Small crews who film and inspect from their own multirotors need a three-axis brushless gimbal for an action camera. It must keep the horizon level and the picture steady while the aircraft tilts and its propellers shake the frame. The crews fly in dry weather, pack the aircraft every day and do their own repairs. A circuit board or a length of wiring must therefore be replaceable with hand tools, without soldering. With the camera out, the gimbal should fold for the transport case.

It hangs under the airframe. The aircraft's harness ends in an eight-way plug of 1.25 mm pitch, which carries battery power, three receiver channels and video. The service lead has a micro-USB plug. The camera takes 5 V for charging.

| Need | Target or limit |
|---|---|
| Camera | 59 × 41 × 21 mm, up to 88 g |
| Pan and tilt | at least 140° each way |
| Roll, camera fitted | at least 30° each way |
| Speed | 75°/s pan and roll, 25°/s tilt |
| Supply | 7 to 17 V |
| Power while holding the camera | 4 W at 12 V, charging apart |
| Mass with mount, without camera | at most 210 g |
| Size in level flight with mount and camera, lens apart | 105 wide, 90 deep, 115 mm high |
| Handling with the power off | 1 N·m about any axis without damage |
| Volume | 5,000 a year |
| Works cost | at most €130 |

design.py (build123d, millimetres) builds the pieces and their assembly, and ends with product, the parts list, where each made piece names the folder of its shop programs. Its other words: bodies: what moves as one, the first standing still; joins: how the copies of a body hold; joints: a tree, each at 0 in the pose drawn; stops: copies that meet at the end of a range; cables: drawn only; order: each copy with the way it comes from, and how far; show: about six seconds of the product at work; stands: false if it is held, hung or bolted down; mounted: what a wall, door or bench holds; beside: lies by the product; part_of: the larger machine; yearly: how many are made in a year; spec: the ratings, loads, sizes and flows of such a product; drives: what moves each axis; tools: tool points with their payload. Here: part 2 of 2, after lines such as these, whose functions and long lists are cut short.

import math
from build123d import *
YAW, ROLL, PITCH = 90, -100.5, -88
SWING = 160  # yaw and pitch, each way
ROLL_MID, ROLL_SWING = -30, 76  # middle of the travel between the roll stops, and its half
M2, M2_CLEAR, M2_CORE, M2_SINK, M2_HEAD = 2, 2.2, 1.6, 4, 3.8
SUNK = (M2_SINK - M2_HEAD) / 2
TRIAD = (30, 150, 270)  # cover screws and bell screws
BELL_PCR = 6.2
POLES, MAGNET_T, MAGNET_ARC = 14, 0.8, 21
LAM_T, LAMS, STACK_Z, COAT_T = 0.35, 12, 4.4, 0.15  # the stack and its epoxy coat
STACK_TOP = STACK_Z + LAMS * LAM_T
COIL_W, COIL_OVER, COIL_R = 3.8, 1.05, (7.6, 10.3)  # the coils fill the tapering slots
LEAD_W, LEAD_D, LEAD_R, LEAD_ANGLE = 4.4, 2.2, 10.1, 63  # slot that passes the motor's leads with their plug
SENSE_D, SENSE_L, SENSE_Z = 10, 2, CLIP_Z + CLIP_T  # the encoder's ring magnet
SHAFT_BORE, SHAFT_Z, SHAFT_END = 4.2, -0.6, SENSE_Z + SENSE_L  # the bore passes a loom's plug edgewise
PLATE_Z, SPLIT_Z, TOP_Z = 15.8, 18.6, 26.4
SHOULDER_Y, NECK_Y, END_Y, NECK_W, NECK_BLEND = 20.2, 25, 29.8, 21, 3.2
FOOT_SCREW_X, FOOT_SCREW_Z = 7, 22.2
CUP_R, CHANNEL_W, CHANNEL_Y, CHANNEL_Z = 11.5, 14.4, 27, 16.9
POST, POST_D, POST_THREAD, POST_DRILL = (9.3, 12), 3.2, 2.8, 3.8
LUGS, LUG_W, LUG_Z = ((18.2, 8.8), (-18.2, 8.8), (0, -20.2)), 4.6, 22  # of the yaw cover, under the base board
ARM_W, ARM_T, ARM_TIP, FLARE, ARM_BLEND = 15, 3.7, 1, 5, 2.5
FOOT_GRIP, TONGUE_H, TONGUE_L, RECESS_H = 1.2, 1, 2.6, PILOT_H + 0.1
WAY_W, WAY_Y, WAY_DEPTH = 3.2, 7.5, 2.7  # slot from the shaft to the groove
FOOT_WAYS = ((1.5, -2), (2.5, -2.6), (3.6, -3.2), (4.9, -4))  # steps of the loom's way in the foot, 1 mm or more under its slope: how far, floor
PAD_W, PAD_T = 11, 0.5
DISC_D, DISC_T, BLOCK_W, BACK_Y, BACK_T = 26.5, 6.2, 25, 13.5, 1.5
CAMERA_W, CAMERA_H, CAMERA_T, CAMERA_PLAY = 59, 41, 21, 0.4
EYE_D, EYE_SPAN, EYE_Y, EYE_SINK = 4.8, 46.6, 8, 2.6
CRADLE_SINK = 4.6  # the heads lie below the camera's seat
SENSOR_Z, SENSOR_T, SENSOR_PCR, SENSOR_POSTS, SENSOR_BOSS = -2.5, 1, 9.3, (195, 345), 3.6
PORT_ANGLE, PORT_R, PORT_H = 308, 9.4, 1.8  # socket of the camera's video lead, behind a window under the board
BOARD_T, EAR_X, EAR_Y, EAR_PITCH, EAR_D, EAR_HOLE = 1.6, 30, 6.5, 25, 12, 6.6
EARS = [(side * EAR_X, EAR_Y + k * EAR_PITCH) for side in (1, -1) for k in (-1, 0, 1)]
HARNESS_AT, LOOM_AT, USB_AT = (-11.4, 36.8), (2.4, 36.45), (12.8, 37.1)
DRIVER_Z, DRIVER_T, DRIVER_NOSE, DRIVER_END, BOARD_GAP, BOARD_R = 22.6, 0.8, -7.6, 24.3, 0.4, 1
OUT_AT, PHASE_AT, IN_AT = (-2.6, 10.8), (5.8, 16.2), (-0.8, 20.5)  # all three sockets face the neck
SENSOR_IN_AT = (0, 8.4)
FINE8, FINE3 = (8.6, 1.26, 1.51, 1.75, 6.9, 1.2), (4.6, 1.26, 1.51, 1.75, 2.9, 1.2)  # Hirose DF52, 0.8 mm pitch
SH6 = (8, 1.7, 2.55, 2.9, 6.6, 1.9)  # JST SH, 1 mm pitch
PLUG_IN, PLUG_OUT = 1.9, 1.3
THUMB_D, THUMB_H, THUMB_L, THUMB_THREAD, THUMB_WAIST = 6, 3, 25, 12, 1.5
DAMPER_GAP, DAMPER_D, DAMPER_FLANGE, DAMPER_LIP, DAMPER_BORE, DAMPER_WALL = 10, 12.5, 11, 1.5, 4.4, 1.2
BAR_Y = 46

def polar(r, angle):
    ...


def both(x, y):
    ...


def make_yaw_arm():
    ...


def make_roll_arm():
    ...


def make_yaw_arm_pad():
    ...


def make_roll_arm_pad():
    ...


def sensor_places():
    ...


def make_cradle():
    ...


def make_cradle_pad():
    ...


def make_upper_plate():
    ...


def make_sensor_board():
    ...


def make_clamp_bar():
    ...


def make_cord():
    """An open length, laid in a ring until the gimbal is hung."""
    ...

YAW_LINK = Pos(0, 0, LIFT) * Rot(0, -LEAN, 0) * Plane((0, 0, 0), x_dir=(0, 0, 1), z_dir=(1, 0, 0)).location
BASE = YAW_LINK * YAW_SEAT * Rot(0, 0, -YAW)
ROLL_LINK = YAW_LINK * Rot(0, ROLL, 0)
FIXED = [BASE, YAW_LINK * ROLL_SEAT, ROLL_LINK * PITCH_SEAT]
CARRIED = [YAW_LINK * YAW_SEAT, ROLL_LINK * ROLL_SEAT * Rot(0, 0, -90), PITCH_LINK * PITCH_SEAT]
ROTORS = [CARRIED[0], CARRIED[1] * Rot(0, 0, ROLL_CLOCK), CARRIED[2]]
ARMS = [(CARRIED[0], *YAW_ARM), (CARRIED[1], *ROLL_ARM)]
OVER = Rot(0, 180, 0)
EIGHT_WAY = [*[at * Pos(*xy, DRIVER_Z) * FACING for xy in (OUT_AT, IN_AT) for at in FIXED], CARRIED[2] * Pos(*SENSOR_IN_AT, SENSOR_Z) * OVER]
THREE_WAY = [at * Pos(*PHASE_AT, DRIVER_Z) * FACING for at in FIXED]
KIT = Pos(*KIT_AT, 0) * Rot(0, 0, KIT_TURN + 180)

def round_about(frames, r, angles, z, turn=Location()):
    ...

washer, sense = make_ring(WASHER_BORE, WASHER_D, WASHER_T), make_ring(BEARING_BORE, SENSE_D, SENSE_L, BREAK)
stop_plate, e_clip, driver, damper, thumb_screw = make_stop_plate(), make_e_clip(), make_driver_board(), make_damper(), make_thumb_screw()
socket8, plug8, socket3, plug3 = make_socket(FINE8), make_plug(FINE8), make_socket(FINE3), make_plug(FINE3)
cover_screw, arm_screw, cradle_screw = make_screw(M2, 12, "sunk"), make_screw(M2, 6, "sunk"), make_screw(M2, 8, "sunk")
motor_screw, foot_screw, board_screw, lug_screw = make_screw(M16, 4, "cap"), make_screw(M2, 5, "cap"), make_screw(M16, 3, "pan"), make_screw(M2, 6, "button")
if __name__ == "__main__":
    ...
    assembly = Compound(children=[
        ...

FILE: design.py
        *[at * Pos(0, 0, SENSE_Z) * sense for at in ROTORS],  # Encoder magnet
        *[at * Pos(0, 0, DRIVER_Z) * driver for at in FIXED],  # Driver board
        *[at * Pos(*xy, DRIVER_Z + DRIVER_T) * board_screw for at in FIXED for xy in both(*POST)],  # Board screw
        *[at * socket8 for at in EIGHT_WAY],  # Loom socket
        *[at * plug8 for at in EIGHT_WAY],  # Loom plug
        *[at * socket3 for at in THREE_WAY],  # Motor socket
        *[at * plug3 for at in THREE_WAY],  # Motor plug
        CARRIED[0] * make_yaw_arm(),  # Yaw arm-1
        CARRIED[0] * make_yaw_arm_pad(),  # Yaw arm pad-1
        CARRIED[1] * make_roll_arm(),  # Roll arm-1
        CARRIED[1] * make_roll_arm_pad(),  # Roll arm pad-1
        *[at * arm_screw for at in round_about(CARRIED[:2], BELL_PCR, TRIAD, SUNK - ARM_T, OVER)],  # Arm screw
        *[at * Pos(*xy, sole + FOOT_GRIP) * foot_screw for at, reach, sole in ARMS for xy in both(FOOT_SCREW_X, reach + FOOT_SCREW_Z - PLATE_Z)],  # Foot screw
        CARRIED[2] * make_cradle(),  # Cradle-1
        CARRIED[2] * Plane.XZ.offset(-BACK_Y - PAD_T).location * make_cradle_pad(),  # Cradle pad-1
        *[at * cradle_screw for at in round_about(CARRIED[2:], BELL_PCR, TRIAD, (CRADLE_SINK - M2_HEAD) / 2 - DISC_T, OVER)],  # Cradle screw
        CARRIED[2] * Pos(0, 0, SENSOR_Z) * make_sensor_board(),  # Sensor board-1
        *[CARRIED[2] * Pos(*xy, SENSOR_Z + SENSOR_T) * board_screw for xy in sensor_places()],  # Board screw
        CARRIED[2] * Rot(0, 0, PORT_ANGLE + 90) * Pos(0, -PORT_R, SENSOR_Z) * OVER * socket3,  # Camera socket-1
        KIT * Pos(0, 0, DAMPER_LIP + BOARD_T + DAMPER_GAP) * make_upper_plate(),  # Upper plate-1
        *[KIT * Pos(x, y, DAMPER_GAP / 2 + BOARD_T + DAMPER_LIP) * damper for x, y in EARS],  # Damper
        KIT * Pos(0, EAR_Y, DAMPER_LIP + DAMPER_GAP + 2 * BOARD_T) * make_cord(),  # Cord-1
        KIT * Pos(0, BAR_Y, THUMB_H) * make_clamp_bar(),  # Clamp bar-1
        *[KIT * Pos(x, y, THUMB_H) * OVER * thumb_screw for x, y in both(EYE_SPAN / 2, BAR_Y)],  # Thumb screw
    ])


# ---------------------------------------------------------------- how it goes together and moves

LINKS = ("base", "yaw link", "roll link", "cradle")
AXES = ("yaw", "roll", "pitch")
TRAVELS = list(zip(AXES, (0, ROLL_MID, 0), (SWING, ROLL_SWING, SWING), (YAW, ROLL, PITCH)))
EACH_FIXED = {"Housing": 1, "Cover screw": 3, "Side screw": 2, "Motor screw": 3, "Stator base": 1, "Stator lamination": LAMS, "Stator coat": 1,
              "Stator winding": 1, "Bearing outer ring": 2, "Driver board": 1, "Board screw": 2, "Motor socket": 1, "Motor plug": 1}
EACH_TURNING = {"Bearing inner ring": 2, "Bell cap": 1, "Rotor flux ring": 1, "Rotor magnet": POLES, "Shaft": 1, "Wave washer": 1, "E-clip": 1, "Encoder magnet": 1}
COVERS = ("Yaw cover-1", "Cover-1", "Cover-2")
STOP_PLATES = ("Stop plate-1", "Roll stop plate-1", "Stop plate-2")
LOOSE = ["Upper plate-1", "Clamp bar-1", "Thumb screw-1", "Thumb screw-2", *[f"Damper-{n + 1}" for n in range(len(EARS))], "Cord-1"]


def some(name, k, each=None):
    """The copies of a piece that belong to joint k."""
    each = each or {**EACH_FIXED, **EACH_TURNING}[name]
    return [f"{name}-{k * each + n + 1}" for n in range(each)]


def one(name, k):
    return f"{name}-{k + 1}"


def spot(frame, *p):
    return [round(v, 3) for v in (frame * Pos(*p)).position]


def way(frame, *d):
    return [round(v, 6) for v in ((frame * Pos(*d)).position - frame.position).normalized()]


def fixed_side(k):
    plugs = [one(name, n) for name in ("Loom socket", "Loom plug") for n in (k, k + 3)]
    return [COVERS[k], *plugs, *[copy for name in EACH_FIXED for copy in some(name, k)]]


def turning_side(k):
    return [STOP_PLATES[k], *[copy for name in EACH_TURNING for copy in some(name, k)]]


def joint_joins(k):
    base, shaft, ring, board, stack = one("Stator base", k), one("Shaft", k), one("Rotor flux ring", k), one("Driver board", k), some("Stator lamination", k)
    coat, sockets = one("Stator coat", k), [("Loom", k), ("Loom", k + 3), ("Motor", k)]
    return [[shaft, one("Bell cap", k), "press"],  # with retaining compound
            [ring, one("Bell cap", k), "press"], [one("Encoder magnet", k), shaft, "glue"], [one("E-clip", k), shaft, "snap"],
            *[[magnet, ring, "glue"] for magnet in some("Rotor magnet", k)],
            *[[outer, base, "press"] for outer in some("Bearing outer ring", k)], *[[inner, shaft, "glue"] for inner in some("Bearing inner ring", k)],
            *[[lamination, other, "glue"] for lamination in stack for other in (base, coat)], [one("Stator winding", k), coat, "tie"],
            *[[one(f"{kind} socket", n), board, "solder"] for kind, n in sockets],
            *[[one(f"{kind} plug", n), one(f"{kind} socket", n), "press"] for kind, n in sockets]]  # held by the friction lock


def put(copies, frame=None, *side, travel=30):
    step = {"put": [copies] if isinstance(copies, str) else copies}
    return {**step, "from": way(frame, *side), "travel": travel} if frame else step


def steer(copy, frame, *moves):
    """A way in round a corner, given from the piece's place outward."""
    return {"put": [copy], "path": [[round(v * math.hypot(*move), 3) for v in way(frame, *move)] for move in moves]}


def plug_in(copy, frame, side):
    return steer(copy, frame, (0, side * (PLUG_IN + 0.3), 0), (0, 0, -10))


def joint_steps(k, link_screws):
    """Stator, rotor and motor are built aside. The stack is bonded on a keyed mandrel, coated and wound while it is free; the press jig takes the flats of shaft and bell.

    The link's loom goes up the shaft, plug first, as the motor is screwed to the link. The driver is plugged in while it is held over the open housing,
    on the spare length of loom and motor leads, which then lies in a loop under it.
    """
    at, axis, up, down = FIXED[k], AXES[k], (0, 0, 1), (0, 0, -1)
    bearings, stack = list(zip(some("Bearing outer ring", k), some("Bearing inner ring", k))), some("Stator lamination", k)
    sockets = [("Loom", k), ("Motor", k), ("Loom", k + 3)]
    return [
        {"group": f"{axis} stator", "steps": [
            put(stack[0]), *[put(lamination, at, *down) for lamination in stack[1:]],
            {"put": [one("Stator coat", k)], "in_place": "poured"}, {"put": [one("Stator winding", k)], "in_place": "wound"}]},
        {"group": f"{axis} rotor", "steps": [
            put(one("Bell cap", k)), put(one("Shaft", k), at, *up), put(one("Rotor flux ring", k), at, *up), put(some("Rotor magnet", k), at, *up)]},
        {"group": f"{axis} motor", "steps": [
            put(one("Stator base", k)), put(list(bearings[0]), at, *down), put(list(bearings[1]), at, *up), put(f"@{axis} stator", at, *down),
            put(f"@{axis} rotor", at, *down), put(one("Wave washer", k), at, *up), put(STOP_PLATES[k], at, *up), put(one("E-clip", k), ROTORS[k], 0, 1, 0),
            put(one("Encoder magnet", k), at, *up), put(one("Housing", k), at, *up), put(some("Motor screw", k), at, *up)]},
        put(f"@{axis} motor", at, *up), put(link_screws, at, *down, travel=10),
        {"group": f"{axis} driver", "steps": [
            put(one("Driver board", k)), put([one(f"{kind} socket", n) for kind, n in sockets], at, *down), *[plug_in(one(f"{kind} plug", n), at, 1) for kind, n in sockets]]},
        put(f"@{axis} driver", at, *up, travel=12), put(some("Board screw", k), at, *up),
        put(COVERS[k], at, *up), put(some("Cover screw", k), at, *up), put(some("Side screw", k), at, *down, travel=6)]


def arm_steps(k, arm):
    """The loom that hangs from the closed joint is laid in the arm's foot and groove, and led through to the bell's side; then the next joint follows."""
    return [put(f"{arm}-1", CARRIED[k], 0, 0, 1), put(some("Foot screw", k, 2), CARRIED[k], 0, 0, 1), *joint_steps(k, some("Arm screw", k, 3))]


def route(body, frame, *points):
    return [[body, spot(frame, *p), way(frame, *d)] for p, d in points]


STRAND_D, LEADS_D, WIRE_D = 1.2, 0.85, 0.6  # four twisted PTFE wires of 32 AWG, three thin ones, and one wire of 30 AWG
BEND, LEADS_BEND = 3.8, 2.8  # radii of their bends
PLUG_Z, PLUG_Y = DRIVER_Z - FINE8[3] / 2, FINE8[2] + PLUG_OUT
LOOP_X, LOOP_Z, RISE_Y = 6.1, 19.2, -1  # where the service loop runs out, and where the loom stands at the top of the bore
TWISTS = (YAW, ROLL + 90, -PITCH)  # of each loom in its shaft; the roll loom's strands change sides


def strand(k, side):
    """One of a loom's two: from the driver round its service loop, down the shaft, in which it twists, and along the arm to the next board."""
    s, mouth, out, down = side * STRAND_D / 2, OUT_AT[1] + PLUG_Y, (0, 1, 0), (0, 0, -1)
    middle = (OUT_AT[0] + LOOP_X) / 2
    points = route(LINKS[k], FIXED[k], ((OUT_AT[0] - s, mouth, PLUG_Z), out), ((middle, mouth + middle - OUT_AT[0] + s, (PLUG_Z + LOOP_Z) / 2), (1, 0, -0.3)),
                   ((LOOP_X + s, mouth, LOOP_Z), (0, -1, 0)), ((LOOP_X / 2 + s * 0.7, 8 - s * 0.7, LOOP_Z + 1.4), (-0.7, -0.7, 0.3)),
                   ((s, RISE_Y + BEND, PLUG_Z), (0, -1, 0)), ((s, RISE_Y, PLUG_Z - BEND), down))
    points += route(LINKS[k], FIXED[k] * Rot(0, 0, TWISTS[k] / 2), ((s, 0, SHAFT_END / 2), down))
    s = -s if k == 1 else s
    if k == 2:
        z = SENSOR_Z - FINE8[3] / 2
        return points + route(LINKS[3], CARRIED[2], ((s, 0, z + BEND), down), ((s, BEND, z), out), ((s, SENSOR_IN_AT[1] - PLUG_Y, z), out))
    knee, low, deep, (cos, sin) = ARMS[k][1] - 0.8, 0.7 - WAY_DEPTH, FOOT_WAYS[0][1] - 0.9, polar(1, (88, 76)[k])
    points += route(LINKS[k + 1], CARRIED[k], ((s, 0, low + BEND), down), ((s, BEND, low), out), ((s, 2 * WAY_Y, deep), out),
                    ((s, knee, deep), out), ((s, knee + BEND * sin, deep - BEND * (1 - cos)), (0, cos, -sin)))
    return points + route(LINKS[k + 1], FIXED[k + 1], ((IN_AT[0] - s, IN_AT[1] + PLUG_Y, PLUG_Z), (0, -1, 0)))


def motor_leads(k):
    """Up through the slot, along the channel's floor, and back round into their plug."""
    (x, y), low, mouth = polar(LEAD_R, LEAD_ANGLE), CHANNEL_Z + 0.9, PHASE_AT[1] + PLUG_Y
    return route(LINKS[k], FIXED[k], ((*polar(COIL_R[1] - 0.3, LEAD_ANGLE + 5), STACK_TOP + COIL_OVER), (0, 0, 1)), ((x, y, low - LEADS_BEND), (0, 0, 1)),
                 ((x, y + LEADS_BEND, low), (0, 1, 0)), ((PHASE_AT[0] - 4.2, mouth, low), (0, 1, 0)),
                 ((PHASE_AT[0] - 2.1, mouth + LEADS_BEND, (low + PLUG_Z) / 2), (1, 0, 1)), ((PHASE_AT[0], mouth, PLUG_Z), (0, -1, 0)))


def base_wire(n):
    """One of six, from the first six ways of the yaw driver's plug out of the housing's end and up through the board's cut-out; n counts from the middle."""
    x, low, high, rear = LOOM_AT[0] + n, CHANNEL_Z + 0.7, LUG_Z + BOARD_T + SH6[3] / 2, LOOM_AT[1] - SH6[2] - PLUG_OUT
    return route(LINKS[0], FIXED[0], ((IN_AT[0] + 0.8 * (n - 1), IN_AT[1] + PLUG_Y, PLUG_Z), (0, 1, 0)), ((n + 0.5, END_Y + 0.5, low), (0, 1, 0)),
                 ((x - 0.8, END_Y + 2.3, low + 2.8), (0.2, -0.5, 1)), ((x, rear - 1.9, high - 2.2), (0, -0.15, 1)), ((x, rear, high), (0, 1, 0)))


def screw(name, d, pitch, length, grams, head=0, finish="blackened steel"):
    return {"bought": name, "material": "steel", "finish": finish, "grams": grams, "threads": [{"male": True, "d": d, "pitch": pitch, "from": [0, 0, -head], "to": [0, 0, -length]}]}


def made(folder, material, finish):
    return {"folder": folder, "material": material, "finish": finish}


def plastic(name, grams):
    return {"bought": name, "material": "PA6", "finish": "#f2eee2 plastic", "grams": grams}


ALLOY, BLACK, GOLD = "aluminium 6061-T6", "#17171b anodised aluminium", "#e3cdb0 anodised aluminium"
SUNK_H = (M2_HEAD - M2) / 2

product = {
    "name": "Three-axis brushless camera gimbal",
    "yearly": 5000,
    "pieces": {
        "Base board": made("base_board", "FR4", "black plastic"),
        "Upper plate": made("upper_plate", "FR4", "black plastic"),
        "Driver board": made("driver_board", "FR4", "black plastic"),
        "Sensor board": made("sensor_board", "FR4", "black plastic"),
        "Housing": made("housing", ALLOY, BLACK),
        "Cover": made("cover", ALLOY, BLACK),
        "Yaw cover": made("yaw_cover", ALLOY, BLACK),
        "Yaw arm": made("yaw_arm", ALLOY, BLACK),
        "Roll arm": made("roll_arm", ALLOY, BLACK),
        "Cradle": made("cradle", ALLOY, BLACK),
        "Clamp bar": made("clamp_bar", ALLOY, BLACK),
        "Stator base": made("stator_base", ALLOY, GOLD),
        "Bell cap": made("bell_cap", ALLOY, BLACK),
        "Rotor flux ring": made("flux_ring", "mild steel S235", "blackened steel"),
        "Shaft": made("shaft", "stainless steel 420", "stainless steel"),
        "Stator lamination": made("lamination", "electrical steel M270-35A", "steel"),
        "Stop plate": made("stop_plate", "stainless steel 420", "stainless steel"),
        "Roll stop plate": made("roll_stop_plate", "stainless steel 420", "stainless steel"),
        "Yaw arm pad": made("yaw_arm_pad", "rubber CR", "#333333 rubber"),
        "Roll arm pad": made("roll_arm_pad", "rubber CR", "#333333 rubber"),
        "Cradle pad": made("cradle_pad", "rubber CR", "#333333 rubber"),
        "Damper": made("damper", "silicone", "black rubber"),
        "Stator winding": {"bought": "enamelled copper wire 0.132 mm, brushless motor winding 12N14P, 88 turns a tooth, star, 14 ohm, 0.8 A peak", "material": "copper", "finish": "copper", "grams": 2.15},
        "Stator coat": {"bought": "epoxy resin for slot insulation, class B, dipped and cured to 0.15 mm", "material": "resin", "finish": "green plastic", "grams": 0.12},
        "Rotor magnet": {"bought": "neodymium arc magnet N45SH 4.6 x 4.9 x 0.8, nickel plated", "material": "steel", "finish": "nickel", "grams": 0.13},
        "Encoder magnet": {"bought": "neodymium ring magnet N42 10 x 6 x 2, magnetised across its diameter", "material": "steel", "finish": "nickel", "grams": 0.75},
        "Bearing inner ring": {"bought": "ball bearing MR106ZZ 6x10x3", "material": "steel", "finish": "steel", "grams": 0.24},
        "Bearing outer ring": {"bought": "ball bearing MR106ZZ 6x10x3", "material": "steel", "finish": "steel", "grams": 0.46},
        "Wave washer": {"bought": "wave spring washer 6.1 x 7.2 x 0.1, 0.65 free, 3.7 N at 0.4", "material": "spring steel", "finish": "steel", "grams": 0.01},
        "E-clip": {"bought": "DIN6799 5"},
        "Cover screw": screw("countersunk socket screw DIN 7991 M2x12, thread lock patch", M2, 0.4, 12, 0.27, SUNK_H),
        "Arm screw": screw("countersunk socket screw DIN 7991 M2x6, thread lock patch", M2, 0.4, 6, 0.15, SUNK_H),
        "Cradle screw": screw("countersunk socket screw DIN 7991 M2x8, thread lock patch", M2, 0.4, 8, 0.19, SUNK_H),
        "Lug screw": screw("button head socket screw M2x6, thread lock patch", M2, 0.4, 6, 0.18),
        "Foot screw": {"bought": "ISO4762 M2x5, thread lock", "finish": "blackened steel"},
        "Motor screw": {"bought": "ISO4762 M1.6x4, thread lock", "finish": "blackened steel"},
        "Side screw": {"bought": "ISO4762 M1.6x4, thread lock", "finish": "blackened steel"},
        "Board screw": {"bought": "ISO7045 M1.6x3, thread lock"},
        "Thumb screw": screw("captive knurled thumb screw M2x25, stainless", M2, 0.4, THUMB_L, 1.0, THUMB_L - THUMB_THREAD, "stainless steel"),
        "Cord": {"bought": "braided nylon cord 1.2 mm, 120 mm long, ends melted", "material": "PA6", "finish": "red plastic", "grams": 0.12},
        "Harness socket": plastic("Molex PicoBlade 53261-0871 socket, 8 way, 1 A", 0.25),
        "Base socket": plastic("JST SM06B-SRSS-TB socket, 6 way, 1 A", 0.13),
        "Base plug": plastic("JST SHR-06V-S-B keyed plug, 6 way", 0.06),
        "USB socket": {"bought": "USB micro-B socket Molex 105017-0001", "material": "steel", "finish": "nickel", "grams": 0.2},
        "Loom socket": plastic("Hirose DF52-8S-0.8H socket, 8 way, 1 A", 0.06),
        "Loom plug": plastic("Hirose DF52-8P-0.8C keyed crimp plug, 8 way, 1 A", 0.04),
        "Motor socket": plastic("Hirose DF52-3S-0.8H socket, 3 way, 1 A", 0.03),
        "Camera socket": plastic("Hirose DF52-3S-0.8H socket, 3 way, 1 A, for the camera lead", 0.03),
        "Motor plug": plastic("Hirose DF52-3P-0.8C keyed crimp plug, 3 way, 1 A", 0.02),
    },
    "bodies": {
        "base": ["Base board-1", *fixed_side(0)],
        "yaw link": [*turning_side(0), "Yaw arm-1", "Yaw arm pad-1", *some("Arm screw", 0, 3), *some("Foot screw", 0, 2), *fixed_side(1)],
        "roll link": [*turning_side(1), "Roll arm-1", "Roll arm pad-1", *some("Arm screw", 1, 3), *some("Foot screw", 1, 2), *fixed_side(2)],
        "cradle": [*turning_side(2), "Cradle-1", "Cradle pad-1", *some("Cradle screw", 0, 3), "Sensor board-1", *some("Board screw", 3),
                   "Loom socket-7", "Loom plug-7", "Camera socket-1"],
    },
    "joins": [
        *[join for k in range(3) for join in joint_joins(k)],
        *[[f"{name} socket-1", "Base board-1", "solder"] for name in ("Harness", "Base", "USB")], ["Base plug-1", "Base socket-1", "press"],
        ["Loom socket-7", "Sensor board-1", "solder"], ["Camera socket-1", "Sensor board-1", "solder"], ["Loom plug-7", "Loom socket-7", "press"],
        *[[f"{name} pad-1", f"{name}-1", "glue"] for name in ("Yaw arm", "Roll arm", "Cradle")],
    ],
    "joints": [
        {"name": axis, "type": "hinge", "on": LINKS[k], "moves": LINKS[k + 1], "at": spot(FIXED[k], 0, 0, STACK_TOP), "axis": along,
         "range": [middle - swing - now, middle + swing - now]}
        for k, ((axis, middle, swing, now), along) in enumerate(zip(TRAVELS, (way(YAW_LINK, 0, 0, 1), way(YAW_LINK, 0, 1, 0), way(ROLL_LINK, 1, 0, 0))))],
    "stops": [{"joint": axis, "at": middle + side * swing - now, "between": [STOP_PLATES[k], one("Stator base", k)]}
              for k, (axis, middle, swing, now) in enumerate(TRAVELS) for side in (-1, 1)],
    # Direct drives of 0.05 N m per ampere: 0.36 A for good, 0.8 A at the overload trip, which needs 11 V or more. The speeds are those the controller commands.
    "drives": [{"joint": axis, "by": [one("Stator winding", k), one("Rotor flux ring", k)], "rated": 0.018, "peak": 0.04, "speed": speed}
               for k, (axis, speed) in enumerate(zip(AXES, (75, 75, 25)))],
    "tools": [{"on": "Cradle-1", "at": spot(CARRIED[2], 0, BACK_Y - BACK_T - CAMERA_T / 2, -DISC_T - CAMERA_W / 2), "payload_kg": 0.088}],
    # Battery rail: 7 to 17 V, from the aircraft through the harness socket, the base board's 1.5 A slow fuse and the base wires, then by the looms to the
    #   three drivers and the sensor board, each behind its diode. Battery and ground have two wires and two contacts each all the way, which bear 2 A.
    #   All three motors at their rated torque, with the camera, draw 0.7 A at 12 V and 1.2 A at 7 V. All three at their peak draw 1.8 A at 12 V for the
    #   second until the overload trip; the pitch driver stops charging the camera meanwhile. Each driver clamps surges at 25 V, and all chips on the rail bear 30 V.
    #   There is no switch, brake or stop button: the controllers shut the bridges off on a stall.
    # Pitch, heading and mode: 3.3 V pulses from the receiver, added with weights 4, 2 and 1 onto one wire, which the yaw driver samples.
    #   The USB socket carries this wire for a one-wire serial adapter, and no USB.
    # 3.3 V, 60 mA: a step-down converter on each driver, for its controller and angle encoder, which reads the ring magnet from over its face, without a cable.
    # 5 V, 0.5 A: a converter on the sensor board, for the camera socket. The gyro has its own 3.3 V regulator.
    # Each motor: its driver's three-phase bridge, by three PTFE leads that are soldered to the winding. Gyro: the pitch driver's I2C port, by the third loom.
    # Every loom: one strand with battery and ground, one with video and three signals. It lies on the joint's axis and twists in the shaft's bore, 160 degrees
    #   each way at most. A bead of silicone holds it under the driver board and another in the link, so that nothing else of it moves
    "cables": [
        *[{"d": WIRE_D, "finish": "black plastic", "through": base_wire(n - 2.5)} for n in range(6)],
        *[{"d": STRAND_D, "finish": "black plastic", "through": strand(k, side)} for k in range(3) for side in (1, -1)],
        *[{"d": LEADS_D, "finish": "red plastic", "through": motor_leads(k)} for k in range(3)],
    ],
    # From the camera's end to the base, so that each finished loom is plugged in at one end while the other is still free
    "order": [
        {"group": "sensor", "steps": [put("Sensor board-1"), put(["Loom socket-7", "Camera socket-1"], CARRIED[2], 0, 0, -1), plug_in("Loom plug-7", CARRIED[2], -1)]},
        put("Cradle-1"), put("@sensor", CARRIED[2], 0, 0, 1), put(some("Board screw", 3), CARRIED[2], 0, 0, 1),
        *joint_steps(2, some("Cradle screw", 0, 3)),
        *arm_steps(1, "Roll arm"), *arm_steps(0, "Yaw arm"),
        {"group": "base board", "steps": [put("Base board-1"), put(["Harness socket-1", "Base socket-1", "USB socket-1"], BASE, 0, 0, 1), put("Base plug-1", BASE, 0, -1, 0)]},
        put("@base board", BASE, 0, 0, 1), put(some("Lug screw", 0, 3), BASE, 0, 0, 1),
        *[steer(f"{arm} pad-1", at, (0, -1, -1), (0, 0, -3), (30, 0, 0)) for arm, at in zip(("Yaw arm", "Roll arm"), CARRIED)], put("Cradle pad-1", CARRIED[2], 0, 1, 0),
        {"group": "mount", "steps": [put(LOOSE[0]), put(LOOSE[4:-1], KIT, 0, 0, -1), put(LOOSE[-1], KIT, 0, 0, 1)]}, put("@mount", KIT, 0, 0, 1),
        {"group": "clamp", "steps": [put(LOOSE[1]), put(LOOSE[2:4], KIT, 0, 0, -1)]}, put("@clamp", KIT, 0, 0, 1),
    ],
    "show": [
        {"move": {"yaw": -YAW, "pitch": -PITCH}, "seconds": 1.2},
        {"move": {"roll": -ROLL}, "seconds": 1},
        {"move": {"yaw": -YAW - 90, "pitch": -PITCH + 90}, "seconds": 1.4},
        {"move": {"yaw": -YAW - 45, "pitch": -PITCH - 30, "roll": -ROLL + 30}, "seconds": 1.4},
        {"move": {"yaw": -YAW - 15, "pitch": -PITCH, "roll": -ROLL - 30}, "seconds": 1},
        {"move": {"yaw": -YAW, "roll": -ROLL}, "seconds": 0.6},
    ],
    # In use the base board hangs on the six dampers under the upper plate, which is screwed to the aircraft.
    #   The cord is tied slack through two holes at a front corner of each
    "stands": False, "mounted": ["Base board-1"], "part_of": "multirotor aircraft", "beside": LOOSE,
    "spec": {"grams": 163, "volts": 12, "watts": 4,
             "loads": [{"joint": axis, "newton_metres": 1} for axis in AXES]},  # a hand pushes a limp link against its stop: 20 N at 50 mm
}
